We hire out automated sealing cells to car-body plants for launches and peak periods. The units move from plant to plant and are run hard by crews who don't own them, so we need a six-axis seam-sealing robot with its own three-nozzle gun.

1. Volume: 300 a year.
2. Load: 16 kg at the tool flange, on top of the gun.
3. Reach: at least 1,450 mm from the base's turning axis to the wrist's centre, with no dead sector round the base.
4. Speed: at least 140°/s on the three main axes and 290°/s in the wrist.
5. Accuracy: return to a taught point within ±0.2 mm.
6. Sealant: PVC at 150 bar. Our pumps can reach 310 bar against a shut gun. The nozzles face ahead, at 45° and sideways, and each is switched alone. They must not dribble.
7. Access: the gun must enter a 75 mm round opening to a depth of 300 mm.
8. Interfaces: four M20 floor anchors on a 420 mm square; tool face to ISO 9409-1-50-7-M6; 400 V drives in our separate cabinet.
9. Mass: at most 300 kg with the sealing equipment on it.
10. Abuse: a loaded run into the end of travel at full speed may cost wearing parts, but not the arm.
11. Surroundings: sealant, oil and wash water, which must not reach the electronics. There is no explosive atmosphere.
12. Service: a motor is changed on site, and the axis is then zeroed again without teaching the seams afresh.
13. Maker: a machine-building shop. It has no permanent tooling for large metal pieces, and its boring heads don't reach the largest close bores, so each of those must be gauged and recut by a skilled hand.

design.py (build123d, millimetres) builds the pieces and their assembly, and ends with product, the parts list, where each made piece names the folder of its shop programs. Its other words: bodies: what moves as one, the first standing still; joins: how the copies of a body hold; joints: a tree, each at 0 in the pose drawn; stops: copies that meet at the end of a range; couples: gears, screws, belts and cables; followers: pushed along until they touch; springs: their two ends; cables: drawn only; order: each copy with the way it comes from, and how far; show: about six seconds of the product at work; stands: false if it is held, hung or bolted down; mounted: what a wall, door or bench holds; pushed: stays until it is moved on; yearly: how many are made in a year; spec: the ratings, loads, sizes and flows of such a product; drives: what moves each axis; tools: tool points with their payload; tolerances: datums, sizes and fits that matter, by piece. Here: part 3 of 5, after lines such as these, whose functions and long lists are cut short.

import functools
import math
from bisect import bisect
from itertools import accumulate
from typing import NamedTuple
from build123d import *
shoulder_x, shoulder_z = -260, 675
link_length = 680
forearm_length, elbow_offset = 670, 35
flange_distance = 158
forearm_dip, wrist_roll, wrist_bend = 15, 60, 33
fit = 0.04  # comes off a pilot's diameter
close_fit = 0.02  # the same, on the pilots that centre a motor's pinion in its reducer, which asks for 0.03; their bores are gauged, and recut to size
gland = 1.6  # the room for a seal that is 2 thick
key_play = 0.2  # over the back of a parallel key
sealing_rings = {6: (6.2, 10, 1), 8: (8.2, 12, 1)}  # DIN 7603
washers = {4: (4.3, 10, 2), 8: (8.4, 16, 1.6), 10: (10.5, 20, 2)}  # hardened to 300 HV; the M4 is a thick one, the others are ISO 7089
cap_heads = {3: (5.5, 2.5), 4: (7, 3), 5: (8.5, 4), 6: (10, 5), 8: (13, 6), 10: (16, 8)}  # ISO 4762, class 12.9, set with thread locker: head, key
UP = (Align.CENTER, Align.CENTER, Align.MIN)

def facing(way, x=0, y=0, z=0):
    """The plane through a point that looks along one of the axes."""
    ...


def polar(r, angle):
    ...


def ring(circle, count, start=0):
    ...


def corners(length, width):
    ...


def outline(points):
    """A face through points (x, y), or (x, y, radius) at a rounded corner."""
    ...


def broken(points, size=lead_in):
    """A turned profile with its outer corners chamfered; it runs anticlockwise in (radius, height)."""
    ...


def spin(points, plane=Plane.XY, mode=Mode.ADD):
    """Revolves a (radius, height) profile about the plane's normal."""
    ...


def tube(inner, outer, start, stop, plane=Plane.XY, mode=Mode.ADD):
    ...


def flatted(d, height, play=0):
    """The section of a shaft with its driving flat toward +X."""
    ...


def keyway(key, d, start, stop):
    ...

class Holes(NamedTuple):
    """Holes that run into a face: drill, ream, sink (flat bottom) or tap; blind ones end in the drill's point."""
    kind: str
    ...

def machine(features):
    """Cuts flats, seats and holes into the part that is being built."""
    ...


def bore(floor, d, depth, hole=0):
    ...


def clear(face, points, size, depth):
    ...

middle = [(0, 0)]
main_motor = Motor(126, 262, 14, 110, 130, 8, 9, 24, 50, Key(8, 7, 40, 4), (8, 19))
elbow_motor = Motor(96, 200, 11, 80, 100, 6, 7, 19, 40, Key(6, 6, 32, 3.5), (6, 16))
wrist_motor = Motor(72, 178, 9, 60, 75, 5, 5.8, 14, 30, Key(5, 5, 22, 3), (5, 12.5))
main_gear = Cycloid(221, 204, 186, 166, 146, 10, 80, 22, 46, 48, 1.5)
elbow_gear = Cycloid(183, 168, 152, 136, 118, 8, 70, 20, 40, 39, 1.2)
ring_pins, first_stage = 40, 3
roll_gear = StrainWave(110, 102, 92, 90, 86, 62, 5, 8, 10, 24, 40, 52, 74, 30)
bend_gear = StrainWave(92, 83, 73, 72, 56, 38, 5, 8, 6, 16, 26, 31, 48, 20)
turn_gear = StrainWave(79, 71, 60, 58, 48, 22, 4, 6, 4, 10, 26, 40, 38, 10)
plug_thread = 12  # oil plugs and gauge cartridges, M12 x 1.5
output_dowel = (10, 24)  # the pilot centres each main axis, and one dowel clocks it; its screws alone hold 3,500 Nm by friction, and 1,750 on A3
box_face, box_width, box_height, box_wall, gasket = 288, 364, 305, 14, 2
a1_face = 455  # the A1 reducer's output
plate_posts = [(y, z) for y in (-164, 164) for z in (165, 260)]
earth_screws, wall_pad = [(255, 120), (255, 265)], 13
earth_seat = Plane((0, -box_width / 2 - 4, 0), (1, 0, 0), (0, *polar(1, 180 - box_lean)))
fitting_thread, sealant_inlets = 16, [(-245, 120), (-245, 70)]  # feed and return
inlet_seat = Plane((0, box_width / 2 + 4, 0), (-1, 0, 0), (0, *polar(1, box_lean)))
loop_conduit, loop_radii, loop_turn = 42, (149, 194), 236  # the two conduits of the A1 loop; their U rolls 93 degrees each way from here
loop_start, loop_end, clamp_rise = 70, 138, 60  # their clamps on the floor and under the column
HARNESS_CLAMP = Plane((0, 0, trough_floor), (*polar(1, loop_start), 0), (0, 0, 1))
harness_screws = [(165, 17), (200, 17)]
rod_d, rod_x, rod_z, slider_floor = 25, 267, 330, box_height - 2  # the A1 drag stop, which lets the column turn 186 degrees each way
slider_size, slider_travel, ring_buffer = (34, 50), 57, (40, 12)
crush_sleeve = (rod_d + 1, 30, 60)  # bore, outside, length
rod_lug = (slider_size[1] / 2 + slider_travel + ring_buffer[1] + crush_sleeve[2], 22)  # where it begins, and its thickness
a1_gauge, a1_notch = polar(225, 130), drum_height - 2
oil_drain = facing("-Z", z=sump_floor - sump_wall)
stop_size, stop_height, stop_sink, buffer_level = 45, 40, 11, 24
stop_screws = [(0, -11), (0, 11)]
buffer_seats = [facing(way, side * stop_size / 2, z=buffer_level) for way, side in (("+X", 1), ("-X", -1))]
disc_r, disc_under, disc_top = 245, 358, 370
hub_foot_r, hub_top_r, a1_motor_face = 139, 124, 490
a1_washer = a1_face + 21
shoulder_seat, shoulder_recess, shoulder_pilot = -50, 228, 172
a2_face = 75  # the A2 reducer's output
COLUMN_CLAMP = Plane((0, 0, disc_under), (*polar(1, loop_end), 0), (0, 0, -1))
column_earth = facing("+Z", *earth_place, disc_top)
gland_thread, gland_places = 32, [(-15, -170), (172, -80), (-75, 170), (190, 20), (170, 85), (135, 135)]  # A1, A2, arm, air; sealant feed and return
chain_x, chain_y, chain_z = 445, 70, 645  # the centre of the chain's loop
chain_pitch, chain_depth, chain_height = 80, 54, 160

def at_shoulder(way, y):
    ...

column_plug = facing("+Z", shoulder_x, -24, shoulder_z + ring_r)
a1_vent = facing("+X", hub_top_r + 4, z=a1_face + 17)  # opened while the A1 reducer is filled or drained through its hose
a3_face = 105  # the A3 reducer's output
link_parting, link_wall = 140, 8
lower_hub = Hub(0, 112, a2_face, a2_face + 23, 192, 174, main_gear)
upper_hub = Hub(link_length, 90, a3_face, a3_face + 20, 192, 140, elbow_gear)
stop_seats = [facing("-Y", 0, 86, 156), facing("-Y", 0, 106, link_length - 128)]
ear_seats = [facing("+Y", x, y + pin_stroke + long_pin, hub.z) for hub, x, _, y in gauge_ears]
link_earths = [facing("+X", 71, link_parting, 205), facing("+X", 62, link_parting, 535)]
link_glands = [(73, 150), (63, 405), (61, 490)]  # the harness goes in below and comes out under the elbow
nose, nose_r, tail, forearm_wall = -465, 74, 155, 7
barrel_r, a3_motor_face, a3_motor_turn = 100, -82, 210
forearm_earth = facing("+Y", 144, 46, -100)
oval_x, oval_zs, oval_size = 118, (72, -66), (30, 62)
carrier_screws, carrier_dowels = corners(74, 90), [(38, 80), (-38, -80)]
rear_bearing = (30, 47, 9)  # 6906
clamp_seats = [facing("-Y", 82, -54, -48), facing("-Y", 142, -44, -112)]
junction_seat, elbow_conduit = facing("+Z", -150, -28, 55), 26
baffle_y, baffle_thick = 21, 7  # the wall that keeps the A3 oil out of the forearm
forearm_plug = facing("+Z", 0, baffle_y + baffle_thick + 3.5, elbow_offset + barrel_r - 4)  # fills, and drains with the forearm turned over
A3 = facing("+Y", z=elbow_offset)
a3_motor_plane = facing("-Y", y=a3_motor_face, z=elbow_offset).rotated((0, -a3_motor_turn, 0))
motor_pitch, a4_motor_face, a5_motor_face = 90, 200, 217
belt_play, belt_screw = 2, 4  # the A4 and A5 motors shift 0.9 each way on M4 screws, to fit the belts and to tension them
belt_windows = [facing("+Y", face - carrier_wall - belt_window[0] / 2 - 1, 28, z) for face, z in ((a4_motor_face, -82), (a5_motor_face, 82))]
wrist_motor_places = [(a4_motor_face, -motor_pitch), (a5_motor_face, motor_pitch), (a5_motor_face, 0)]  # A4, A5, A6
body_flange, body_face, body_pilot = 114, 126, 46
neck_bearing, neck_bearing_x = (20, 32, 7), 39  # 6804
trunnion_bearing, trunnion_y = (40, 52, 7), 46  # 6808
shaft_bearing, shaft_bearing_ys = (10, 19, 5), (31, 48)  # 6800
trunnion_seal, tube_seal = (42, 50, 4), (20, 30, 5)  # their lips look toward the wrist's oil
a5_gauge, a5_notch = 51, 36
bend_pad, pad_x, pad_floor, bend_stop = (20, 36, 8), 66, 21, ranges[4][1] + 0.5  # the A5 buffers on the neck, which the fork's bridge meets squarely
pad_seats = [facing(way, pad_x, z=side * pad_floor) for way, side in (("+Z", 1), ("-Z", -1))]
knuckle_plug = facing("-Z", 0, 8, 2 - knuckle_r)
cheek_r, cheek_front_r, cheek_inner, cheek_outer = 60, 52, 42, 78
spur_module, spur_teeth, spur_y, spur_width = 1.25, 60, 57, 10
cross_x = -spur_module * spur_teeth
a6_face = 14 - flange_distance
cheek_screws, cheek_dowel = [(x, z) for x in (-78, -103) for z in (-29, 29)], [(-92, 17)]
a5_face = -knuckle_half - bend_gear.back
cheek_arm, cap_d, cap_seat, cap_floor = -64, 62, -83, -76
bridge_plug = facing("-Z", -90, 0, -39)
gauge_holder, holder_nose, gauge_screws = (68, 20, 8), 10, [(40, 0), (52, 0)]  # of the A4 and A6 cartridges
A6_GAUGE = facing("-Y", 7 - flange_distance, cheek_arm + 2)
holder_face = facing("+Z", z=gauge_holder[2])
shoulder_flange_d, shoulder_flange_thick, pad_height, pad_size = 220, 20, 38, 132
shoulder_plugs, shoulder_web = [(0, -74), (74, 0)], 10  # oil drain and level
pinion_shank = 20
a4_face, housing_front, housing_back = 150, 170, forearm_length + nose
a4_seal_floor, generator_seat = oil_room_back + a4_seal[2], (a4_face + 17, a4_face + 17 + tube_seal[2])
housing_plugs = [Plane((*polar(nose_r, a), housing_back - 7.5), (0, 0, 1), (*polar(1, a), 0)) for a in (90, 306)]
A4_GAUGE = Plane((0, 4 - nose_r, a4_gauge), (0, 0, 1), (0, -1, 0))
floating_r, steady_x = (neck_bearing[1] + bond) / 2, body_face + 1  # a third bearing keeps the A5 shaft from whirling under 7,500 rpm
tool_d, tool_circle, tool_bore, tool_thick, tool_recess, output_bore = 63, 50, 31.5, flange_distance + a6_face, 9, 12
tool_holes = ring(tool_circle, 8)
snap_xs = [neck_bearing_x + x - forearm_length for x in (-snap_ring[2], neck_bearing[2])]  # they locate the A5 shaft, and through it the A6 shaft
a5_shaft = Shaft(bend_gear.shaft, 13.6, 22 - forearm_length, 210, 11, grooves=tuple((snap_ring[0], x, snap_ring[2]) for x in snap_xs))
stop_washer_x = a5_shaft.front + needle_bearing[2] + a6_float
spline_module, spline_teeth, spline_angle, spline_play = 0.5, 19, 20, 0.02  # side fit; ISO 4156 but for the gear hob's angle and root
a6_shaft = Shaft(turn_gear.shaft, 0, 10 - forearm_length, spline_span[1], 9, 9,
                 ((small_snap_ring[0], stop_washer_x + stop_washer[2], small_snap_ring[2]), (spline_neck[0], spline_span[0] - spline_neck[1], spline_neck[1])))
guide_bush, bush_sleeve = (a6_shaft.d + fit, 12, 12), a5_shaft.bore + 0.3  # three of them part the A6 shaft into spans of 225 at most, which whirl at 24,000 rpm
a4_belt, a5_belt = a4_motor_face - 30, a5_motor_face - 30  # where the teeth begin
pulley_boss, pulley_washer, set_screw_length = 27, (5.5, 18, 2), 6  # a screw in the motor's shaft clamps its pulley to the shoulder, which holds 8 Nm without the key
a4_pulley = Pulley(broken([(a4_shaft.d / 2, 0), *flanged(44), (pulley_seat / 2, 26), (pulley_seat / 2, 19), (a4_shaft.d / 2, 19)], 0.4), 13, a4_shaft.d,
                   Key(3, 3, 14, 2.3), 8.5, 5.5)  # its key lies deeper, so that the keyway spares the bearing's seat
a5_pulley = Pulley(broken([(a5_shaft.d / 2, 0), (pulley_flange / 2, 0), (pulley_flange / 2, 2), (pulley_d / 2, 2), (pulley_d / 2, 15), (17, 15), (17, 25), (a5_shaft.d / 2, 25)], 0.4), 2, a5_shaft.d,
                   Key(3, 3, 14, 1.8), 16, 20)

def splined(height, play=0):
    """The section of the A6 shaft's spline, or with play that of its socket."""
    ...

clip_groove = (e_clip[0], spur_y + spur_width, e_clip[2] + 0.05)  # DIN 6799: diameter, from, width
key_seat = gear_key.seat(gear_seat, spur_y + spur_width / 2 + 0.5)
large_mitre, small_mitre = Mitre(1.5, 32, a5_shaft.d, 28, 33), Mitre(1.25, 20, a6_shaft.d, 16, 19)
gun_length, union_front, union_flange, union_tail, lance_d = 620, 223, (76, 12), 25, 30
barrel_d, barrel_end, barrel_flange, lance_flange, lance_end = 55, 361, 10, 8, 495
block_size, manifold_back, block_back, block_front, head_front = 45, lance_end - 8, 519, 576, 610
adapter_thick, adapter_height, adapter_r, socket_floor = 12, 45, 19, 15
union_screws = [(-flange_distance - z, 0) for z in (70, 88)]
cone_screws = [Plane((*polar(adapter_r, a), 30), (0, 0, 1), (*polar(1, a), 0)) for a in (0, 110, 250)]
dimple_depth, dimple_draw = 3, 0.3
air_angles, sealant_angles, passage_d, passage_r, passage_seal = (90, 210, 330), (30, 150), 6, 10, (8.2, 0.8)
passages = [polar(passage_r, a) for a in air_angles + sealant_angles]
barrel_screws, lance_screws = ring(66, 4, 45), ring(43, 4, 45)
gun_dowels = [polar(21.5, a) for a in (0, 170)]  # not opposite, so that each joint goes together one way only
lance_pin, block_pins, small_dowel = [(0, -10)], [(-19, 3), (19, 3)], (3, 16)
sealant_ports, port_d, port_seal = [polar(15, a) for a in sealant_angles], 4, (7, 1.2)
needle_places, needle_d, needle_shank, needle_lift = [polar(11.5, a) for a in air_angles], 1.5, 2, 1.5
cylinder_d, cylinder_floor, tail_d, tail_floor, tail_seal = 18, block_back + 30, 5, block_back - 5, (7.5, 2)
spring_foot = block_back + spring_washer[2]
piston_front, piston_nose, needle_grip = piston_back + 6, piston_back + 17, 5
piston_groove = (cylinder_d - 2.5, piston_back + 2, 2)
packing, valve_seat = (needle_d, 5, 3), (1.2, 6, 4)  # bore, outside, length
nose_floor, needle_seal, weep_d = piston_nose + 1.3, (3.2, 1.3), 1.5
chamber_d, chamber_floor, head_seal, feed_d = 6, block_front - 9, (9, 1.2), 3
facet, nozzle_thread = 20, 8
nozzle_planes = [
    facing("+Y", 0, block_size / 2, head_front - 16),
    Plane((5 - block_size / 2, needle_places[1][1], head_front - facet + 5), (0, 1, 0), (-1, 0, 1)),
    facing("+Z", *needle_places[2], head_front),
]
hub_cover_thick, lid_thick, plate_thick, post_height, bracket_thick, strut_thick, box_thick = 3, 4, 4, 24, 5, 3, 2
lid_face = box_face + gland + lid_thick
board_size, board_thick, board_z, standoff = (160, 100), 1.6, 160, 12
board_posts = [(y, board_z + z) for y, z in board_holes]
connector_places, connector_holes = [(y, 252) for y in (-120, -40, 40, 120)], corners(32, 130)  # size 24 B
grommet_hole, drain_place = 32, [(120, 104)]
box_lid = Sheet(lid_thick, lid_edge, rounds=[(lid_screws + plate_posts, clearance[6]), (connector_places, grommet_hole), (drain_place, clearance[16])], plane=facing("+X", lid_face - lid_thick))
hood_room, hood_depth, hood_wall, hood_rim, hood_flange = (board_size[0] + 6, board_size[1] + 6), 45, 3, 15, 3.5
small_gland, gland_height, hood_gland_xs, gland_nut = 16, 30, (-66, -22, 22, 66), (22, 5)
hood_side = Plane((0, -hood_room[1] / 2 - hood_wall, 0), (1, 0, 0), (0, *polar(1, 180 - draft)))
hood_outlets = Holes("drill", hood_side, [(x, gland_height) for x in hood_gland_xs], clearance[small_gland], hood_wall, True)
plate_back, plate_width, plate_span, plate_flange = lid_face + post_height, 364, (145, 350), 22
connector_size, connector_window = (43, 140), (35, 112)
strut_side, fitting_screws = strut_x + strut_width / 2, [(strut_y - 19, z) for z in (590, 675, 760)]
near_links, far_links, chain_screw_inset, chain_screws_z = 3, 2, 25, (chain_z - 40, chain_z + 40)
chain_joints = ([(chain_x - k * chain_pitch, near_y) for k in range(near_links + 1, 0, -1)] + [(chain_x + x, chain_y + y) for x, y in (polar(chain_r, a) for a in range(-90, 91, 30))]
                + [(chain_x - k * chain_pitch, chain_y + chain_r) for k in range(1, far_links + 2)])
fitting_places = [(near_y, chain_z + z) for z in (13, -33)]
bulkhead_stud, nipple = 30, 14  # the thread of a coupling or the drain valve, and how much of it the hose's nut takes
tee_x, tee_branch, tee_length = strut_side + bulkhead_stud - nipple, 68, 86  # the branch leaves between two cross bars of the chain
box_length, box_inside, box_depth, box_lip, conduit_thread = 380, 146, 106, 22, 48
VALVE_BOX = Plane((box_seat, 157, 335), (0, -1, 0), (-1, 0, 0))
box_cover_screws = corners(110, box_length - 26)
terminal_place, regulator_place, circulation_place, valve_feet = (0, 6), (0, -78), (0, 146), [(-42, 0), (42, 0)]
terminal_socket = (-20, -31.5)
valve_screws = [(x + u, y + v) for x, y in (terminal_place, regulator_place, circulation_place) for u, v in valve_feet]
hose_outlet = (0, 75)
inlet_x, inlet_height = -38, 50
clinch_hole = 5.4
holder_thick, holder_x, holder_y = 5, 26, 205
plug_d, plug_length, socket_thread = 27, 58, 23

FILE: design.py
@functools.cache
def make_stator(motor):
    a, length, notch = motor.frame, motor.length, cap_heads[motor.screw][0] / 2 + 1.5
    with BuildPart() as stator:
        with BuildSketch():
            RectangleRounded(a, a, a / 10)
        extrude(amount=0.2 * a - length)
        with BuildSketch(Plane.XY.offset(-motor.flange)):
            with Locations(*corners(*[2 * (motor.screws[0][0] - notch + a / 4)] * 2)):
                RectangleRounded(a / 2, a / 2, notch)
        extrude(amount=-length, mode=Mode.SUBTRACT)
        spin([(0, -length), (0.41 * a, -length, 4), (0.41 * a, 0), ((motor.pilot - close_fit) / 2, 0), ((motor.pilot - close_fit) / 2, 2.5), (0, 2.5)])
        for z in (-0.13 * length, -0.56 * length):  # seams between flange, stator and brake housing
            with BuildSketch(Plane.XY.offset(z)):
                Rectangle(a + 2, a + 2)
                Rectangle(a - 2, a - 2, mode=Mode.SUBTRACT)
            extrude(amount=1.2, mode=Mode.SUBTRACT)
        tube(0.82 * a - 2, a, 0.1 * a - length, 0.1 * a - length + 1.2, mode=Mode.SUBTRACT)  # and round the resolver's cap
        with Locations((a / 2, 0, motor.plugs[0][2] - 25)):
            Box(12, 36, 26)
        for x, y, z in motor.plugs:
            spin([(0, -16), (14.5, -16), (14.5, 15, 4), (0, 15)], facing("+X", x, y, z - 25))
            spin([(0, -25), (13, -25), (13, 0), (socket_thread / 2, 0), (socket_thread / 2, 9), (0, 9)], facing("+Z", x, y, z))
        journal, gap, room = motor.shaft / 2 + 3.1, 0.25 * a, 0.36 * a
        spin([(0, 4 - length), (room, 4 - length), (room, -0.82 * length), (journal, -0.82 * length), (journal, -0.76 * length), (room, -0.76 * length), (room, -0.56 * length),
              (gap, -0.56 * length), (gap, -0.18 * length), (room, -0.18 * length), (room, -0.13 * length), (journal, -0.13 * length), (journal, 3), (0, 3)], mode=Mode.SUBTRACT)
        machine([Holes("drill", facing("+Z"), motor.screws, motor.hole, motor.flange, True)])
    return stator.part


@functools.cache
def make_rotor(motor, socket=False):
    a, length, journal = motor.frame, motor.length, motor.shaft / 2 + 3
    with BuildPart() as rotor:
        spin([(0, 7 - length), (journal, 7 - length), (journal, -0.62 * length), (0.33 * a, -0.62 * length), (0.33 * a, 4 - 0.62 * length), (journal, 4 - 0.62 * length),
              (journal, -0.56 * length), (0.25 * a - 0.6, -0.56 * length), (0.25 * a - 0.6, -0.18 * length), (journal, -0.18 * length), (journal, 4), (0, 4)])
        if socket:
            extrude(splined(4, spline_play), -23, mode=Mode.SUBTRACT)
        else:
            tube(0, motor.shaft, 4, motor.shaft_length)
            machine([motor.key_seat, motor.centre_tap])
    return rotor.part


@functools.cache
def make_brake(motor):
    with BuildPart() as brake:
        tube(motor.shaft + 10, 0.72 * motor.frame, -0.76 * motor.length, -0.62 * motor.length - 0.3)
    return brake.part


@functools.cache
def make_resolver(motor):
    with BuildPart() as resolver:
        tube(motor.shaft + 7, min(52, 0.72 * motor.frame - 2), -0.82 * motor.length - 16, -0.82 * motor.length)
    return resolver.part


@functools.cache
def make_motor_plug():
    with BuildPart() as plug:
        spin([(socket_thread / 2, 0), (plug_d / 2, 0), (plug_d / 2, 18), (12, 19), (12, 42), (12.8, 43), (12.8, plug_length - 4), (9, plug_length), (5, plug_length), (5, 10), (socket_thread / 2, 10)])
    return plug.part


# ------------------------------------------------------------------ Bought: cycloidal reducers
def pin_r(gear):
    return gear.carrier / 55


def window_d(gear):
    return round(0.7 * gear.crank_radius)


def journal_d(gear):
    return round(0.42 * gear.crank_radius)


@functools.cache
def make_cycloid_case(gear):
    pins, pilot, top, bottom = gear.carrier / 2, (gear.pilot - close_fit) / 2, gear.bearing_levels[0], gear.bearing_levels[1] + 10
    with BuildPart() as case:
        spin([(pins + 4, -gear.length), (pilot - 1, -gear.length), (pilot, 1 - gear.length), (pilot, -gear.back), (gear.flange / 2, -gear.back), (gear.flange / 2, -gear.front),
              (pilot, -gear.front), (pilot, -6), (pins + 5, -6), (pins + 5, top), (pins, top), (pins, bottom), (pins + 5, bottom), (pins + 5, bottom - 10), (pins + 4, bottom - 10)])
        with Locations((0, 0, bottom + 1)):
            with PolarLocations(pins, ring_pins):
                Cylinder(pin_r(gear), top - bottom - 2, align=UP)
        tube(gear.pilot - 3.2, gear.flange, -gear.back - 5.4, -gear.back - 2.6, mode=Mode.SUBTRACT)
        machine([clear(facing("+Z", z=-gear.front), gear.case_screws, gear.screw, gear.back - gear.front)])
    return case.part


@functools.cache
def make_cycloid_carrier(gear):
    top, bottom = gear.bearing_levels[0], gear.bearing_levels[1] + 10
    with BuildPart() as carrier:
        tube(40, gear.carrier - fit, top + 0.5, 0)
        with Locations((0, 0, bottom - 1)):
            with PolarLocations(gear.crank_radius, 3, 60):
                Cylinder(window_d(gear) / 2 - gear.throw - 1, top - bottom + 2, align=UP)
        tube(28, gear.carrier - fit, 11.5 - gear.length, bottom - 0.5)
        machine([Holes("sink", facing("+Z"), gear.output_screws, gear.screw, 2 * gear.screw + 2), Holes("sink", facing("+Z"), gear.output_dowels, output_dowel[0], output_dowel[1] / 2),
                 Holes("sink", facing("-Z", z=-gear.length), gear.cranks, journal_d(gear) + 0.1, gear.length - 8)])
    return carrier.part


@functools.cache
def make_cycloid_disc(gear):
    r, e, pin, points = gear.carrier / 2, gear.throw, pin_r(gear) + 0.15, []
    for k in range(10 * (ring_pins - 1)):
        t = 2 * math.pi * k / (10 * (ring_pins - 1))
        lean = math.atan2(math.sin((1 - ring_pins) * t), r / (e * ring_pins) - math.cos((1 - ring_pins) * t))
        points.append((r * math.cos(t) - pin * math.cos(t + lean) - e * math.cos(ring_pins * t), r * math.sin(t) - pin * math.sin(t + lean) - e * math.sin(ring_pins * t)))
    with BuildPart() as disc:
        with BuildSketch():
            with BuildLine():
                for k in range(0, len(points), 10):
                    Spline(*(points + points)[k:k + 11])
            make_face()
            Circle(13.5, mode=Mode.SUBTRACT)
            with PolarLocations(gear.crank_radius, 6):
                Circle(window_d(gear) / 2, mode=Mode.SUBTRACT)
        extrude(amount=gear.disc)
    return disc.part


@functools.cache
def make_crankshaft(gear):
    with BuildPart() as crank:
        tube(0, journal_d(gear), 2 - gear.length, -8.2)
        tube(0, 2 * gear.crank_radius * first_stage / (first_stage + 1) - 0.4, 2 - gear.length, 10 - gear.length)
        for side, level in zip((1, -1), gear.disc_levels):
            tube(0, window_d(gear) - 0.1, level, level + gear.disc, facing("+Z", side * gear.throw))
    return crank.part


pinion_width, draw_sink = 10, 13


@functools.cache
def make_input_gear(gear, motor, reach, shank=pinion_shank, cone=0):
    """Keyed on the motor's shaft, H7/k6, and drawn onto its shoulder by a screw down the middle; its pinion begins reach from the motor's flange."""
    pinion, sleeve, end, screw = gear.crank_radius / (first_stage + 1), motor.shaft_length + 6, reach + pinion_width - 1, motor.centre[0]
    with BuildPart() as part:
        spin([(0, 4), (motor.shaft / 2 + 6, 4), (motor.shaft / 2 + 6, sleeve), (shank / 2, sleeve + 3), (shank / 2, reach - 1 - cone), (pinion, reach - 1), (pinion, end), (0, end)])
        machine([bore(facing("-Z", z=motor.shaft_length + 1), motor.shaft, motor.shaft_length - 3), clear(facing("+Z", z=end), middle, screw, end - motor.shaft_length),
                 Holes("sink", facing("+Z", z=end), middle, cap_heads[screw][0] + 1, draw_sink)])
        keyway(motor.key, motor.shaft, 4, motor.shaft_length + 1)
    return part.part


@functools.cache
def make_ring(bore, outside, width):
    with BuildPart() as part:
        tube(bore, outside, 0, width)
    return part.part


@functools.cache
def make_main_bearing(gear):
    return make_ring(gear.carrier + 0.1, gear.carrier + 10, 10)


@functools.cache
def make_lip_seal(gear):
    r = gear.carrier / 2
    with BuildPart() as seal:
        spin([(r + 0.05, -11), (r + 1.5, -11), (r + 1.5, -8), (r + 3.5, -8), (r + 3.5, -13), (r + 5, -13), (r + 5, -6.5), (r + 0.05, -6.5)])
    return seal.part


# ------------------------------------------------------------------ Bought: strain wave reducers
@functools.cache
def make_wave_case(gear):
    r, pilot = gear.cup / 2, (gear.pilot - fit) / 2
    with BuildPart() as case:
        spin([(gear.shaft / 2 + 4.1, -gear.length), (pilot - 0.5, -gear.length), (pilot, 0.5 - gear.length), (pilot, -gear.back), (gear.flange / 2, -gear.back), (gear.flange / 2, -gear.front),
              (gear.nose / 2, -gear.front), (gear.nose / 2, -gear.boss - 0.2), (r + 0.2, -gear.boss - 0.2), (r + 0.2, -gear.boss - 2), (r + 6, -gear.boss - 2), (r + 6, -gear.boss - 8),
              (r + 0.2, -gear.boss - 8), (r + 0.2, 2 - gear.length), (gear.shaft / 2 + 4.1, 2 - gear.length)])
        machine([clear(facing("+Z", z=-gear.front), gear.case_screws, 4, gear.back - gear.front)])
        if gear == roll_gear:  # the oil passes round its back and through it
            tube(gear.cup + 6, gear.flange, -gear.length, -gear.back - 6, mode=Mode.SUBTRACT)
            machine([Holes("drill", facing("-Z", z=-gear.length), ring(gear.cup - 14, 6), 10, 2, True)])
    return case.part


@functools.cache
def make_crossed_rollers(gear):
    with BuildPart() as rollers:
        tube(gear.cup + 0.1, gear.cup + 12, -gear.boss - 8, -gear.boss - 2)
    return rollers.part


@functools.cache
def make_flexspline(gear):
    r, face, thread = gear.cup / 2, (gear.output - fit) / 2, 2 * gear.screw + 2
    with BuildPart() as output:
        spin([(0, -thread - 2), (r - 1, -thread - 2), (r - 1, 3 - gear.length), (r, 3 - gear.length), (r, -gear.boss), (face, -gear.boss), (face, -0.5), (face - 0.5, 0), (0, 0)])
        hollow = Holes("sink", facing("+Z"), middle, tube_seal[1] + 1, thread + 2) if gear == roll_gear else Holes("sink", facing("+Z"), middle, output_bore, 4)
        machine([hollow, Holes("sink", facing("+Z"), gear.output_screws, gear.screw, thread)])
    return output.part


@functools.cache
def make_wave_generator(gear, stub=0, shoulder=0):
    """With an input shaft that stands out by stub and is round up to the shoulder, or hollow, with the seat of a seal in front."""
    hub, cam = gear.shaft / 2 + 4, gear.cup / 2 - 1.1
    with BuildPart() as generator:
        spin([(0, -gear.length), (hub, -gear.length), (hub, 4 - gear.length), (cam, 4 - gear.length), (cam, 14 - gear.length), (hub, 14 - gear.length), (hub, -16), (0, -16)])
        if stub:
            tube(0, gear.shaft, -gear.length - shoulder, -gear.length)
            extrude(flatted(gear.shaft, -gear.length, fit), -stub)
        else:
            extrude(flatted(gear.shaft, -gear.length), gear.length, mode=Mode.SUBTRACT)
            tube(0, tube_seal[1], a4_face - generator_seat[1], 0, mode=Mode.SUBTRACT)
    return generator.part


# ------------------------------------------------------------------ Bought: standard parts and fittings
@functools.cache
def make_screw(size, length):
    head, key = cap_heads[size]
    with BuildPart() as screw:
        spin([(0, -length), (0.4 * size, -length), (size / 2, 0.1 * size - length), (size / 2, 0), (head / 2, 0), (head / 2, 0.9 * size), (head / 2 - 0.1 * size, size), (0, size)])
        with BuildSketch(Plane.XY.offset(size)):
            RegularPolygon(key / 2, 6, major_radius=False)
        extrude(amount=-0.55 * size, mode=Mode.SUBTRACT)
    return screw.part


@functools.cache
def make_set_screw(size, length):
    with BuildPart() as screw:
        spin([(0, -length), (0.3 * size, -length), (size / 2, 0.2 * size - length), (size / 2, 0), (0, 0)])
        with BuildSketch():
            RegularPolygon(size / 4, 6, major_radius=False)
        extrude(amount=-0.45 * size, mode=Mode.SUBTRACT)
    return screw.part


def make_inner_ring(bearing):
    bore, outside, width = bearing
    return make_ring(bore, bore + 0.32 * (outside - bore), width)


def make_outer_ring(bearing):
    bore, outside, width = bearing
    return make_ring(bore + 0.32 * (outside - bore) + 0.2, outside, width)


@functools.cache
def make_o_ring(bore, cord):
    with BuildPart() as seal:
        Torus((bore + cord) / 2, cord / 2)
    return seal.part


def make_shaft_seal(shaft, outside, width):
    """Its lip looks toward +Z, and is drawn into the shaft as far as it presses."""
    r, rim = shaft / 2, outside / 2 + 0.1
    with BuildPart() as seal:
        spin([(r + 0.5, 0), (rim, 0), (rim, width), (rim - 1.5, width), (rim - 1.5, 1.5), (r + 1.5, 1.5), (r + 1.5, width - 0.5), (r + 0.5, width - 0.5), (r - 0.2, width - 1.5)])
    return seal.part


@functools.cache
def make_nut(size, across, height):
    with BuildPart() as nut:
        with BuildSketch():
            RegularPolygon(across / 2, 6, major_radius=False)
            Circle(size / 2, mode=Mode.SUBTRACT)
        extrude(amount=height)
    return nut.part


def make_nylon_nut():
    with BuildPart() as nut:
        add(make_nut(6, 10, 5.2))
        spin([(3, 5.2), (4.7, 5.2), (4, 7), (3, 7)])
    return nut.part


def make_clinch_nut():
    with BuildPart() as nut:
        spin([(2, -0.9), (clinch_hole / 2, -0.9), (clinch_hole / 2, 0), (3.95, 0), (3.95, 2), (2, 2)])
    return nut.part


def make_clip(groove, outside, thick, gap=6.1):
    with BuildPart() as clip:
        with BuildSketch():
            Circle(outside / 2)
            Circle(groove / 2, mode=Mode.SUBTRACT)
            Rectangle(outside / 2, gap, align=(Align.MIN, Align.CENTER), mode=Mode.SUBTRACT)
        extrude(amount=thick)
    return clip.part

def make_harness_clamp():
    inner, outer = loop_radii[0] - loop_conduit / 2 - 2.5, loop_radii[1] + loop_conduit / 2 + 2.5
    top = clamp_rise + loop_conduit / 2 + 4
    with BuildPart() as clamp:
        with Locations((sum(loop_radii) / 2 + 3, 8, 0)):
            Box(70, 32, 6, align=UP)
        extrude(facing("-Y") * outline([(inner + 14, 0), (outer - 8, 0), (outer, 30), (outer, top, 12), (inner, top, 12), (inner, 30)]), 8, both=True)
        machine([clear(facing("+Z", z=6), harness_screws, 6, 6), Holes("drill", facing("-Y", y=-8), [(r, clamp_rise) for r in loop_radii], loop_conduit, 16, True)])
    return clamp.part


@functools.cache
def make_key(key):
    with BuildPart() as part:
        with BuildSketch():
            RectangleRounded(key.width, key.length, key.corner)
        extrude(amount=key.height)
    return part.part


@functools.cache
def make_fitting(thread, depth, hexagons, profile, bore=0):
    """A screwed fitting: its thread below z = 0, hexagons (across flats, from, to) and a turned body above."""
    with BuildPart() as fitting:
        spin([(bore / 2, -depth), (thread / 2, -depth), (thread / 2, 0), *profile, (bore / 2, profile[-1][1])])
        for across, start, stop in hexagons:
            with BuildSketch(Plane.XY.offset(start)):
                RegularPolygon(across / 2, 6, major_radius=False)
                if bore:
                    Circle(bore / 2, mode=Mode.SUBTRACT)
            extrude(amount=stop - start)
    return fitting.part


def make_gauge_cartridge(depth, pin):
    """Its spring holds the pin back until the zeroing probe is screwed on."""
    with BuildPart() as cartridge:
        add(make_fitting(plug_thread, depth, ((16, 0, 5),), ((6, 11), (5, 12))))
        spin([(0, -pin), (2, 2 - pin), (2, -depth), (0, -depth)])
    return cartridge.part


def make_buffer(d, thick):
    return make_fitting(8, 10, (), ((d / 2, 0), (d / 2, thick - 3), (d / 2 - 3, thick)))


def make_bend_buffer():
    with BuildPart() as pad:
        with BuildSketch():
            RectangleRounded(*bend_pad[:2], 4.5)
        extrude(amount=bend_pad[2])
    return pad.part


def make_warning_plate():
    with BuildPart() as plate:
        with BuildSketch():
            RectangleRounded(50, 18, 2)
        extrude(amount=1)
    return plate.part


def make_conduit_gland():
    return make_fitting(gland_thread, 12, ((38, 0, 7),), ((18, 0), (18, 7), (22, 8), (22, 42), (19, 46)), 25)


def make_cable_gland():
    return make_fitting(small_gland, 8, ((19, 0, 3.5),), ((7.6, 0), (7.6, 5.5), (10.6, 5.5), (10.6, 19), (7.6, 25)), 10)


def make_hose_holder():
    return make_fitting(conduit_thread, 14, ((58, 0, 10),), ((27, 0), (27, 34), (29, 35), (29, 44), (24, 47)), 41)


def make_coupling():
    return make_fitting(fitting_thread, bulkhead_stud, ((24, 0, 14), (27, 72, 90), (30, 112, 134), (24, 146, 160)), ((8, 72), (12, 90), (15, 96), (15, 112), (11, 146), (9, 168)), 11)


def make_tee():
    """Its nut begins at z = 0, and its branch looks toward +X."""
    with BuildPart() as tee:
        add(make_nut(fitting_thread, 19, nipple + 3))
        tube(0, fitting_thread, nipple, nipple + 3)
        tube(0, 14, nipple, tee_branch)
        tube(0, fitting_thread, tee_branch, tee_length)
        tube(0, fitting_thread, 0, tee_length - tee_branch, facing("+X", z=tee_branch))
        with Locations((0, 0, tee_branch)):
            Box(17, 17, 17)
        tube(0, 10, 0, tee_length, mode=Mode.SUBTRACT)
        tube(0, 10, 0, tee_length, facing("+X", z=tee_branch), Mode.SUBTRACT)
    return tee.part


def make_drain_nipple():
    return make_fitting(plug_thread, 10, ((17, 0, 7),), ((5, 0), (5, 22)), 6)


def make_drain_valve():
    return make_fitting(fitting_thread, bulkhead_stud, ((22, 0, 8),), ((8, 14), (10, 14), (10, 24)))


def make_sealant_inlet():
    return make_fitting(fitting_thread, wall_pad + 16, ((24, 0, 10),), ((11, 10), (11, 22), (9, 24)), 10)


def make_inspection_plug():
    with BuildPart() as plug:
        add(make_fitting(plug_thread, 9, (), ((8.5, 0), (8.5, 3))))
        with BuildSketch(Plane.XY.offset(3)):
            RegularPolygon(3, 6, major_radius=False)
        extrude(amount=-7, mode=Mode.SUBTRACT)
    return plug.part


def make_nozzle():
    return make_fitting(nozzle_thread, 8, ((12, 0, 4),), ((5, 0), (5, 5), (2.5, gun_length - head_front)), 1.5)


clamp_height, junction_height, junction_port = 30, 48, -16


def make_conduit_clamp(size, height, stud):
    with BuildPart() as clamp:
        add(make_fitting(6, stud, ((13, 0, 5),), ((4, 5), (4, height - size / 2 - 0.5))))
        tube(size, size + 5, -5, 5, facing("+X", z=height))
    return clamp.part


def make_cable_tie():
    with BuildPart() as tie:
        tube(elbow_conduit - 1.5, elbow_conduit + 2, -3.8, 3.8)  # drawn tight into the conduit
        with Locations((elbow_conduit / 2 + 4, 0)):
            Box(7, 10, 12)
    return tie.part


def make_junction():
    with BuildPart() as junction:
        add(make_fitting(6, 9, ((13, 0, 5),), ((6, 5), (6, junction_height - 17))))
        spin([(0, -36), (21, -36, 4), (21, 18), (18, 20), (18, 32), (15, 32), (15, -32), (0, -32)], facing("+X", z=junction_height))
        tube(0, 22, 0, 22, facing("-Y", junction_port, z=junction_height), Mode.SUBTRACT)
    return junction.part


@functools.cache
def make_post():
    with BuildPart() as post:
        add(make_fitting(6, 16, ((10, 0, post_height),), ((3, post_height),)))
        tube(0, 6, post_height - 12, post_height, mode=Mode.SUBTRACT)
    return post.part


@functools.cache
def make_grommet():
    r, thick = grommet_hole / 2, lid_thick
    with BuildPart() as grommet:
        spin([(r - 2, -2), (r + 2, -2), (r + 2, 0), (r, 0), (r, thick), (r + 3, thick), (r + 3, thick + 2), (r - 2, thick + 2)])
    return grommet.part


@functools.cache
def make_oval_plug(width, length):
    with BuildPart() as plug:
        with BuildSketch():
            RectangleRounded(width + 0.1, length + 0.1, width / 2 - 1)
        extrude(amount=-9)
        with BuildSketch(Plane.XY.offset(-3)):
            SlotOverall(length - 6, width - 6, 90)
        extrude(amount=-6, mode=Mode.SUBTRACT)
    return plug.part


@functools.cache
def make_connector_housing():
    with BuildPart() as housing:
        with BuildSketch():
            RectangleRounded(*connector_size, 4)
        extrude(amount=5)
        with BuildSketch():
            RectangleRounded(43, 120, 5)
        extrude(amount=76)
        fillet(housing.faces().sort_by(Axis.Z)[-1].edges(), 4)
        Box(*connector_window, 72, align=UP, mode=Mode.SUBTRACT)
        with Locations((0, 0, 12)):
            Box(*connector_window, 30, align=UP)  # the contact insert
        machine([clear(facing("+Z", z=5), connector_holes, 4, 5)])
    return housing.part


@functools.cache
def make_connector_lever():
    with BuildPart() as lever:
        with BuildSketch(facing("+Y", y=60, z=42)):
            RectangleRounded(23, 52, 8)
        extrude(amount=14)
        with BuildSketch(facing("+Y", y=70, z=42)):
            RectangleRounded(43, 52, 12)
        extrude(amount=6)
    return lever.part


@functools.cache
def make_chain_link(pin=True, eye=True):
    """From its pin at the origin to its eye on +X; the two ends of the chain have only one of these."""
    r, top, step, inside = chain_depth / 2, chain_height / 2, chain_height / 2 - 6, chain_height / 2 - 12
    with BuildPart() as link:
        with Locations((chain_pitch / 2, 0, inside)):
            Box(chain_pitch - chain_depth - 2, chain_depth, top - inside, align=UP)
        for wanted, centre, low, high in ((pin, 0, inside, step + 0.5), (eye, chain_pitch, step, top)):
            if wanted:
                with BuildSketch(Plane.XY.offset(low)):
                    with Locations((centre, 0)):
                        Circle(r)
                    with Locations(((centre + chain_pitch / 2) / 2, 0)):
                        Rectangle(chain_pitch / 2, chain_depth)
                extrude(amount=high - low)
                if centre:
                    tube(12, 17, top - 2, top, facing("+Z", centre), Mode.SUBTRACT)
        with Locations((chain_pitch / 2, r - 3, 0), (chain_pitch / 2, 3 - r, 0)):
            Box(22, 6, inside, align=UP)
        if not (pin and eye):
            anchor = chain_screw_inset if pin else chain_pitch - chain_screw_inset
            with Locations((anchor, r - 4, 0)):
                Box(24, 8, inside - 1, align=UP)
            machine([Holes("sink", facing("+Y", anchor, r, chain_screws_z[1] - chain_z), middle, 6, 8)])
        mirror(about=Plane.XY)
    return link.part


def make_drag_chain():
    with BuildPart() as chain:
        for k, (a, b) in enumerate(zip(chain_joints, chain_joints[1:])):
            with Locations(Pos(*a, chain_z) * Rot(0, 0, math.degrees(math.atan2(b[1] - a[1], b[0] - a[0])))):
                add(make_chain_link(pin=k > 0, eye=b != chain_joints[-1]))
    return chain.part


def make_valve_terminal():
    with BuildPart() as terminal:
        Box(96, 87, 6, align=UP)
        Box(70, 87, 26, align=UP)
        with GridLocations(0, 21, 1, 4):
            Box(64, 18, 56, align=UP)
        tube(0, 12, 56, 64, facing("+Z", *terminal_socket))  # M12
        machine([clear(facing("+Z", z=6), valve_feet, 4, 6)])
    return terminal.part


def make_regulator():
    with BuildPart() as regulator:
        Box(96, 40, 6, align=UP)
        Box(50, 50, 44, align=UP)
        spin([(0, 44), (36, 44), (36, 66), (26, 78, 10), (0, 78)])
        machine([clear(facing("+Z", z=6), valve_feet, 4, 6)])
    return regulator.part


def make_circulation_valve():
    with BuildPart() as valve:
        Box(96, 30, 6, align=UP)
        Box(36, 36, 36, align=UP)
        spin([(0, 36), (20, 36), (20, 70, 4), (0, 70)])
        machine([clear(facing("+Z", z=6), valve_feet, 4, 6)])
    return valve.part


union_span = (50, 200)
union_ports = [(118, -9), (118, 9), (148, 0), (166, 0), (184, 0)]  # feed, return, three pilots


def make_union_stator():
    with BuildPart() as stator:
        spin([(18.05, union_span[0]), (32, union_span[0], 3), (32, union_span[1], 3), (18.05, union_span[1])])
        with Locations(((cheek_outer + 24) / 2, 0, 127)):
            Box(cheek_outer - 24, 42, 136)
        for z, y in union_ports:
            tube(4, 12, cheek_outer, cheek_outer + 12, facing("+X", 0, y, z))
        machine([Holes("sink", facing("+X", cheek_outer, z=-x - flange_distance), middle, 6, 12) for x, _ in union_screws])
    return stator.part


union_taps = Holes("tap", facing("+Z", z=union_front), barrel_screws, 5, union_flange[1], True)


def make_union_rotor():
    tail, flange, back = (union_tail - fit) / 2, union_flange[0] / 2, union_front - union_flange[1]
    with BuildPart() as rotor:
        spin(broken([(0, socket_floor + 1), (tail, socket_floor + 1), (tail, adapter_height), (22, adapter_height), (22, union_span[0] - 0.1), (18, union_span[0] - 0.1),
                     (18, union_span[1] + 0.1), (22, union_span[1] + 0.1), (22, back), (flange, back), (flange, union_front), (0, union_front)]))
        for plane in cone_screws:
            spin([(0, -dimple_depth), (dimple_depth + 1, 1), (0, 1)], Plane(plane.location * Pos(dimple_draw, 0, tail - adapter_r)), Mode.SUBTRACT)
        machine([union_taps, Holes("drill", union_taps.face, passages, passage_d, 10), Holes("sink", union_taps.face, gun_dowels, 6, 8)])
    return rotor.part


def make_cone_screw():
    with BuildPart() as screw:
        add(make_set_screw(6, 8))
        spin([(0.75, -8), (4, -8), (4, -4.75)], mode=Mode.SUBTRACT)
    return screw.part


def make_needle_packing():
    """A cup whose lips look toward +Z; the inner one bears on 1 mm of the needle."""
    r, rim, length, squeeze = packing[0] / 2, packing[1] / 2, packing[2], 0.1
    with BuildPart() as cup:
        spin([(r + 0.05, 0), (rim, 0), (rim, length - 1.5), (rim + squeeze, length - 1), (rim + squeeze, length), (rim - 0.4, length), (rim - 0.4, 1.5),
              (r + 0.4, 1.5), (r + 0.4, length), (r - squeeze, length), (r - squeeze, length - 1), (r + 0.05, length - 1.5)])
    return cup.part


@functools.cache
def make_needle():
    shut, r, shank = block_front + valve_seat[0] / 2, needle_d / 2, needle_shank / 2  # shut is the apex of its cone
    with BuildPart() as needle:
        spin([(0, piston_nose - needle_grip), (shank, piston_nose - needle_grip), (shank, piston_nose), (r, piston_nose + shank - r), (r, shut - r), (0.4, shut - 0.4), (0, shut - 0.4)])
    return needle.part


# ------------------------------------------------------------------ Where the pieces go
FLOOR = Location()
LINK = Pos(shoulder_x, 0, shoulder_z)
ARM = LINK * Pos(0, 0, link_length) * Rot(0, -forearm_dip, 0) * Pos(0, 0, -elbow_offset)
WRIST = ARM * Pos(-forearm_length, 0, 0)
ROLL = WRIST * Rot(wrist_roll, 0, 0)
SWING = ROLL * Rot(0, -wrist_bend, 0)
GUN = SWING * facing("-X", -flange_distance).location
SHAFTS = ARM * Rot(wrist_roll, 0, 0)
BOX = LINK * VALVE_BOX.location
BOARD = Plane((lid_face - standoff, 0, board_z), (0, -1, 0), (-1, 0, 0)).location
HOOD = BOARD * Pos(0, 0, lid_thick - standoff + gland)


def at(frame, plane, points=middle):
    return [frame * plane.location * Pos(x, y) for x, y in points]


def on(link, locations):
    return [(link, place) for place in locations]


def level(z, way="+Z"):
    return facing(way, z=z)


half_tooth = Rot(0, 0, 180 / small_mitre.teeth)
FLANGE = at_shoulder("-Y", shoulder_seat).location
MOTORS = [Plane((0, 0, a1_motor_face), (1, 0, 0), (0, 0, -1)).location, FLANGE * Pos(0, 0, pad_height) * Rot(0, 180, 0), ARM * a3_motor_plane.location * Rot(180, 0, 0),
          *[ARM * Plane((x, 0, z), (0, -1, 0), (-1, 0, 0)).location for x, z in wrist_motor_places]]
GEARS = [Pos(0, 0, a1_face), at_shoulder("+Y", a2_face).location, ARM * facing("+Y", y=a3_face, z=elbow_offset).location,
         WRIST * facing("-X", a4_face).location, ROLL * facing("-Y", y=a5_face).location, SWING * facing("-X", a6_face).location]
IDLER, CROSS = ROLL * facing("+Y").location * half_tooth, SWING * facing("+Y", cross_x).location * half_tooth
A5_INPUT = Rot(0, 0, 180 / large_mitre.teeth)
A4_PULLEY, A5_PULLEY = ARM * facing("+X", a4_belt - a4_pulley.teeth).location, SHAFTS * facing("+X", a5_belt - a5_pulley.teeth).location
MOTOR_PULLEYS = [place * Pos(0, 0, 4) for place in MOTORS[3:5]]
TUBE_PULLEYS = [("A4 shaft", A4_PULLEY, a4_pulley), ("A5 shaft", A5_PULLEY, a5_pulley)]
input_reach = [a1_motor_face - a1_face + main_gear.length - 10, a2_face - main_gear.length + 2 - shoulder_seat + pad_height, a3_face - elbow_gear.length + 2 - a3_motor_face]
DRAW_SEATS = [place * Pos(0, 0, reach + pinion_width - 1 - draw_sink) for place, reach in zip(MOTORS, input_reach)]
NEEDLES = at(GUN, level(0), needle_places)
STOPS = [LINK * seat.location for seat in stop_seats]
ROD = facing("+Y", rod_x, z=rod_z).location
GAUGE_HOLDERS = [("forearm", WRIST * facing("+X").location * A4_GAUGE.location), ("fork", SWING * A6_GAUGE.location)]
EARTHS = [("column", column_earth.location), *on("link arm", [LINK * seat.location for seat in link_earths]), ("forearm", ARM * forearm_earth.location)]
OUTPUT_SEATS = [("column", level(a1_washer).location), *on("link arm", [LINK * hub.plane("+Y", hub.floor).location for hub in (lower_hub, upper_hub)])]
HOLDERS = [BOX * Pos(*hose_outlet, box_depth + box_thick), SWING * facing("+X", holder_x, holder_y).location, BOX * facing("-Y", inlet_x, -box_length / 2, inlet_height).location]
CLAMPS = [ARM * seat.location * Rot(0, 0, turn) for seat, turn in zip(clamp_seats, (-75, 0))]
BAFFLE = ARM * A3.offset(baffle_y).location
JUNCTION = ARM * junction_seat.location
junction_x, junction_y, junction_z = junction_seat.from_local_coords((junction_port, 0, junction_height))
wrist_conduit = [(junction_x, junction_y, junction_z, "+X"), (junction_x + 52, junction_y, junction_z, "+X"), (-74, -42, 122), (-34, -62, 136), (25, -84, 126), (72, -96, 80), (76, -96, 5),
                 (82, -84, -48), (102, -78, -95), (142, -74, -112, "+X"), (182, -74, -92), (202, -72, -40), (214, -70, 25)]
TIES = [ARM * Plane(here, (0, 0, 1), (here - before).normalized() + (after - here).normalized()).location
        for before, here, after in ([Vector(p[:3]) for p in wrist_conduit[k - 1:k + 2]] for k in (2, 5))]
LINK_GLANDS = [LINK * facing("+X", x, link_parting, z).location for x, z in link_glands]
axes = ["A1", "A2", "A3", "A4", "A5", "A6"]
links = ["base", "column", "link arm", "forearm", "wrist", "fork", "flange"]
motor_links = ["column", "column", "forearm", "forearm", "forearm", "forearm"]
motor_sizes = [main_motor, main_motor, elbow_motor, wrist_motor, wrist_motor, wrist_motor]
cycloids, case_turns = [main_gear, main_gear, elbow_gear], [0, 0, -forearm_dip]
case_links, carrier_links = ["base", "column", "forearm"], ["column", "link arm", "link arm"]

# name: (body, place) of each copy
places = {
    "Main stator": on("column", MOTORS[:2]), "Main rotor": [("A1 rotor", MOTORS[0]), ("A2 rotor", MOTORS[1])],
    "Elbow stator": on("forearm", MOTORS[2:3]), "Elbow rotor": on("A3 rotor", MOTORS[2:3]),
    "Wrist stator": on("forearm", MOTORS[3:]), "Wrist rotor": [("A4 rotor", MOTORS[3]), ("A5 rotor", MOTORS[4])],
    "Socket rotor": on("A6 shaft", at(SHAFTS, facing("-X", a5_motor_face))),
    "Motor plug": [(link, place * Pos(*spot)) for link, place, motor in zip(motor_links, MOTORS, motor_sizes) for spot in motor.plugs],
    "Motor pulley": [("A4 rotor", MOTOR_PULLEYS[0]), ("A5 rotor", MOTOR_PULLEYS[1])],
    "Belt": on("forearm", [ARM * Pos(a4_belt + 2, 0, -motor_pitch) * facing("+X").location, ARM * facing("+X", a5_belt + 2).location]),
    "Pulley set screw": [(link, place * facing("+X", pulley.key.top(pulley.bore) - key_play + set_screw_length, z=pulley.set_screw).location) for link, place, pulley in TUBE_PULLEYS],
    "Tube key": [(link, place * pulley.key_seat().floor.location) for link, place, pulley in TUBE_PULLEYS],
    **{name: [(f"{axes[k]} rotor", MOTORS[k] * motor_sizes[k].key_seat.floor.location) for k in ks] for name, ks in (("Main key", (0, 1)), ("Elbow key", (2,)), ("Wrist key", (3, 4)))},
    **{name: [(f"{axes[k]} rotor", DRAW_SEATS[k]) for k in ks] for name, ks in (("Main sealing ring", (0, 1)), ("Elbow sealing ring", (2,)))},
    **{name: [(f"{axis} rotor", place * Pos(0, 0, pulley_boss + z)) for axis, place in zip(axes[3:], MOTOR_PULLEYS)] for name, z in (("Pulley washer", 0), ("Pulley screw", pulley_washer[2]))},
    "Needle bearing": on("A5 shaft", [SHAFTS * facing("+X", a5_shaft.front).location]),
    "Guide bush": on("A5 shaft", [SHAFTS * facing("+X", a5_shaft.front + k * (a5_shaft.length - guide_bush[2]) // 4).location for k in (1, 2, 3)]),
    "Thrust washer": [("A6 thrust", ROLL * facing("+X", small_mitre.back).location)],
    "Stop washer": on("A6 shaft", [SHAFTS * facing("+X", stop_washer_x).location]), "Small snap ring": on("A6 shaft", [SHAFTS * facing("+X", a6_shaft.grooves[0][1]).location]),
    "Snap ring": on("A5 shaft", [SHAFTS * facing("+X", x).location for x in snap_xs]),
    "Large mitre gear": [("A5 shaft", ROLL * facing("+X").location), ("A5 input", ROLL * facing("-Y").location * A5_INPUT)],
    "Small mitre gear": [("A6 shaft", ROLL * facing("+X").location), ("A6 idler", IDLER), ("A6 cross", CROSS), ("A6 input", SWING * facing("-X", cross_x).location)],
    "Gear shaft": [("A6 idler", IDLER), ("A6 cross", CROSS)],
    "Spur gear": [("A6 idler", IDLER * Pos(0, 0, spur_y)), ("A6 cross", CROSS * Pos(0, 0, spur_y))],
    "Key": [("A6 idler", IDLER * key_seat.floor.location), ("A6 cross", CROSS * key_seat.floor.location)],
    "Piston": [(f"needle {k + 1}", place) for k, place in enumerate(NEEDLES)],
    **{name: on("flange", [place * Pos(0, 0, z) for place in NEEDLES]) for name, z in (
        ("Valve spring", spring_foot), ("Spring washer", block_back), ("Tail seal", block_back - tail_seal[1] / 2), ("Needle packing", chamber_floor - packing[2]), ("Valve seat", block_front),
        ("Head seal", block_front - head_seal[1] / 2), ("Needle seal", nose_floor + needle_seal[1] / 2))},
    "Passage seal": on("flange", [place for z in (union_front, barrel_end, lance_end) for place in at(GUN, level(z + passage_seal[1] / 2), passages)]),
    "Port seal": on("flange", at(GUN, level(block_back - port_seal[1] / 2), sealant_ports)),
    "Gun pin": on("flange", [place for z, points in ((lance_end, lance_pin), (block_back, block_pins), (block_front, block_pins))
                             for place in at(GUN, level(z - small_dowel[1] / 2), points)]),
    "Nozzle": on("flange", [GUN * plane.location for plane in nozzle_planes]),
    "Gun set screw": on("flange", [GUN * plane.offset((union_tail - fit) / 2 - dimple_depth + dimple_draw + 8.75 - adapter_r).location for plane in cone_screws]),
    "Dowel": (on("forearm", at(ARM, facing("+X", tail - 8), carrier_dowels)) + on("fork", at(SWING, facing("-Y", y=8 - cheek_inner), cheek_dowel))
              + on("flange", at(GUN, level(-7), tool_holes[:1]) + at(GUN, level(union_front - 8), gun_dowels) + at(GUN, level(barrel_end - 8), gun_dowels))),
    "Output dowel": [(link, place) for link, gear, frame, turn in zip(carrier_links, cycloids, GEARS, case_turns)
                     for place in at(frame * Rot(0, 0, -turn), level(-output_dowel[1] / 2), gear.output_dowels)],
    "Main washer": [(link, place * Pos(x, y)) for link, place in OUTPUT_SEATS[:2] for x, y in main_gear.output_screws],
    "Elbow washer": on("link arm", at(OUTPUT_SEATS[2][1], level(0), elbow_gear.output_screws)),
    "Motor washer": on("forearm", [p for place in MOTORS[3:5] for p in at(place, level(-wrist_motor.flange, "-Z"), wrist_motor.screws)]),
    "Stop block": on("link arm", STOPS), **{name: on("link arm", [place * seat.location for seat in buffer_seats]) for name, place in zip(("Main buffer", "Buffer"), STOPS)},
    "Crush sleeve": on("base", [ROD * Pos(0, 0, z) for z in (-rod_lug[0], rod_lug[0] - crush_sleeve[2])]),
    "Ring buffer": on("base", [ROD * Pos(0, 0, z) for z in (crush_sleeve[2] - rod_lug[0], rod_lug[0] - crush_sleeve[2] - ring_buffer[1])]),
    "Bend buffer": on("wrist", [ROLL * seat.location for seat in pad_seats]),
    "Warning plate": [("column", FLANGE * Pos(0, 78, shoulder_flange_thick)), ("forearm", ARM * a3_motor_plane.location * Rot(0, 0, 180) * Pos(0, 59, 0))],  # beside the A2 and A3 motors
    "Gauge holder": GAUGE_HOLDERS, "Holder screw": [(link, spot) for link, place in GAUGE_HOLDERS for spot in at(place, holder_face, gauge_screws)],
    "Gauge cartridge": [("column", Pos(*a1_gauge, disc_top)), ("forearm", GAUGE_HOLDERS[0][1] * holder_face.location)],  # A1, A4
    "Long cartridge": (on("link arm", [LINK * seat.location for seat in ear_seats])  # A2, A3, A5, A6
                       + on("fork", [SWING * facing("+Y", a5_gauge, cheek_outer).location, GAUGE_HOLDERS[1][1] * holder_face.location])),
    "Oil plug": (on("column", at(FLANGE, level(shoulder_flange_thick), shoulder_plugs) + at(FLOOR, column_plug.offset(-1))) + on("forearm", at(ARM, forearm_plug.offset(-1)))
                 + [("wrist", ROLL * knuckle_plug.location), ("fork", SWING * bridge_plug.location), ("column", a1_vent.offset(-2).location)]),
    "Small oil plug": on("forearm", [WRIST * facing("+X").location * plane.offset(-1).location for plane in housing_plugs]),
    "Bonding screw": EARTHS, "Harness clamp": [("base", HARNESS_CLAMP.location), ("column", COLUMN_CLAMP.location)],
    "Sealant inlet": on("base", at(FLOOR, inlet_seat, sealant_inlets)),
    "Window plug": on("forearm", [ARM * seat.offset(21).location for seat in belt_windows]),
    "Oval plug": on("forearm", [ARM * facing("-Y", oval_x, -55, z).location for z in oval_zs]),
    "Conduit gland": on("column", at(FLOOR, level(disc_top), gland_places)) + on("link arm", LINK_GLANDS),
    "Hose holder": [("link arm", HOLDERS[0]), ("fork", HOLDERS[1]), ("link arm", HOLDERS[2])],
    "Lock nut": [("link arm", HOLDERS[0] * Pos(0, 0, -box_thick - 7)), ("fork", HOLDERS[1] * Pos(0, 0, -holder_thick - 7)), ("link arm", HOLDERS[2] * Pos(0, 0, -box_thick - 7))],
    "Coupling": on("column", [facing("-X", strut_side, y, z).location for y, z in fitting_places]),
    "Tee": on("column", at(FLOOR, facing("+X", tee_x), fitting_places)),
    "Bulkhead nut": on("column", at(FLOOR, facing("+X", strut_side + bracket_thick), fitting_places)) + on("base", [facing("-X", lid_face - lid_thick, y, z).location for y, z in drain_place]),
    "Drain nipple": on("base", at(FLOOR, oil_drain)), "Drain valve": on("base", at(FLOOR, facing("+X", lid_face), drain_place)),
    "Earth nut": on("base", [place * Rot(180, 0, 0) for place in at(FLOOR, earth_seat.offset(-wall_pad), earth_screws[:1])]),
    "Strut nut": on("column", [facing("-X", strut_side - strut_thick, y, z).location for y, z in fitting_screws]),
    "Clinch nut": on("link arm", at(BOX, level(box_depth - box_thick, "-Z"), box_cover_screws) + [BOX * facing("-Z", x, y).location for x, y in valve_screws]),
    "Carrier O-ring": on("link arm", [LINK * hub.plane("-Y", hub.face + gland / 2).location for hub in (lower_hub, upper_hub)]),
    "E-clip": [("A6 idler", IDLER * Pos(0, 0, clip_groove[1])), ("A6 cross", CROSS * Pos(0, 0, clip_groove[1]))],
    "Conduit clamp": on("forearm", CLAMPS), "Cable tie": on("forearm", TIES),
    "Lid grommet": on("base", at(FLOOR, box_lid.plane, connector_places)),
    "Standoff": on("base", [facing("-X", lid_face, y, z).location for y, z in board_posts]),
    **{name: on("base", at(HOOD, hood_side.offset(z), hood_outlets.points)) for name, z in (("Hood gland", 0), ("Gland nut", -hood_wall - gland_nut[1]))},
    "Post": on("base", at(FLOOR, facing("+X", lid_face), plate_posts)),
    "Connector": on("base", at(FLOOR, facing("+X", plate_back + plate_thick), connector_places)),
    "Back shell": on("base", at(FLOOR, facing("+X", lid_face + gland), connector_places)),
    "Shell gasket": on("base", at(FLOOR, facing("+X", plate_back - (gland + gasket) / 2), connector_places)),
}
places["Connector lever"], places["Bush sleeve"], places["Needle"] = places["Connector"], places["Guide bush"], places["Piston"]
places["Piston seal"] = [(link, place * Pos(0, 0, piston_groove[1] + piston_groove[2] / 2)) for link, place in places["Piston"]]
for size in ("Main", "Elbow", "Wrist"):
    places[f"{size} brake"] = places[f"{size} resolver"] = places[f"{size} stator"]
for k, gear in enumerate(cycloids):
    size, place, case = "Main" if gear == main_gear else "Elbow", GEARS[k], case_links[k]
    carrier, crank = place * Rot(0, 0, -case_turns[k]), ring_pins * case_turns[k]
    parts = {"gear case": [(case, place)], "gear carrier": [(carrier_links[k], carrier)], "lip seal": [(case, place)], "O-ring": [(case, place * Pos(0, 0, -gear.back - 4))],
             "gear bearing": [(case, place * Pos(0, 0, z)) for z in gear.bearing_levels],
             "crankshaft": [(f"{axes[k]} crank {i + 1}", carrier * Pos(*spot) * Rot(0, 0, crank)) for i, spot in enumerate(gear.cranks)],
             "cycloid disc": [(f"{axes[k]} disc {i + 1}", carrier * Rot(0, 0, 180 * i) * Pos(*polar(gear.throw, crank), z)) for i, z in enumerate(gear.disc_levels)]}
    for part, copies in parts.items():
        places.setdefault(f"{size} {part}", []).extend(copies)

# name: size, and for each copy the bodies of its inner and outer ring, and its place
bearings = {
    "Tube bearing": (rear_bearing, [("A4 shaft", "forearm", ARM * facing("+X", tail - rear_bearing[2]).location)]),
    "Neck bearing": (neck_bearing, [("A5 shaft", "wrist", ROLL * facing("+X", neck_bearing_x).location), ("A5 shaft", "A4 shaft", A4_PULLEY * Pos(0, 0, 19)),
                                    ("A5 shaft", "wrist", ROLL * facing("+X", steady_x).location)]),
    "Trunnion bearing": (trunnion_bearing, [("wrist", "fork", ROLL * facing("+Y", y=trunnion_y).location)]),
    "Shaft bearing": (shaft_bearing, [(shaft, link, place * Pos(0, 0, y)) for shaft, link, place in (("A6 idler", "wrist", IDLER), ("A6 cross", "fork", CROSS)) for y in shaft_bearing_ys]),
}

for name, (_, copies) in bearings.items():
    places[f"{name} inner"] = [(inner, place) for inner, _, place in copies]
    places[f"{name} outer"] = [(outer, place) for _, outer, place in copies]

# name: size, length, body, places
screw_sets = {
    "A1 case screw": (10, 45, "base", at(GEARS[0], level(-main_gear.front), main_gear.case_screws)),
    "A1 output screw": (10, 40, "column", at(OUTPUT_SEATS[0][1], level(washers[10][2]), main_gear.output_screws)),
    "A2 case screw": (10, 45, "column", at(GEARS[1], level(-main_gear.front), main_gear.case_screws)),
    "A2 output screw": (10, 40, "link arm", at(OUTPUT_SEATS[1][1], level(washers[10][2]), main_gear.output_screws)),
    "A3 case screw": (8, 35, "forearm", at(GEARS[2], level(-elbow_gear.front), elbow_gear.case_screws)),
    "A3 output screw": (8, 35, "link arm", at(OUTPUT_SEATS[2][1], level(washers[8][2]), elbow_gear.output_screws)),
    "A4 case screw": (4, 25, "forearm", at(GEARS[3], level(-roll_gear.front), roll_gear.case_screws)),
    "A4 output screw": (5, 25, "wrist", at(ROLL, facing("-X", body_face + 9), roll_gear.output_screws)),
    "A5 case screw": (4, 20, "wrist", at(GEARS[4], level(-bend_gear.front), bend_gear.case_screws)),
    "A5 output screw": (5, 20, "fork", at(SWING, facing("-Y", y=cap_floor), bend_gear.output_screws)),
    "A6 case screw": (4, 25, "fork", at(GEARS[5], level(-turn_gear.front), turn_gear.case_screws)),
    "A6 output screw": (4, 12, "flange", at(GUN, level(-tool_recess), turn_gear.output_screws)),
    **{f"{axes[k]} draw screw": (size, length, f"{axes[k]} rotor", [DRAW_SEATS[k] * Pos(0, 0, sealing_rings[size][2])]) for k, (size, length) in enumerate(((8, 65), (8, 45), (6, 90)))},
    "Main motor screw": (8, 30, "column", [p for place in MOTORS[:2] for p in at(place, level(-main_motor.flange, "-Z"), main_motor.screws)]),
    "Elbow motor screw": (6, 25, "forearm", at(MOTORS[2], level(-elbow_motor.flange, "-Z"), elbow_motor.screws)),
    "Wrist motor screw": (5, 20, "forearm", at(MOTORS[5], level(-wrist_motor.flange, "-Z"), wrist_motor.screws)),
    "Belt motor screw": (belt_screw, 20, "forearm", [place * Pos(0, 0, washers[belt_screw][2]) for _, place in places["Motor washer"]]),
    "Stop screw": (10, 50, "link arm", [p for place in STOPS for p in at(place, level(stop_height - stop_sink), stop_screws)]),
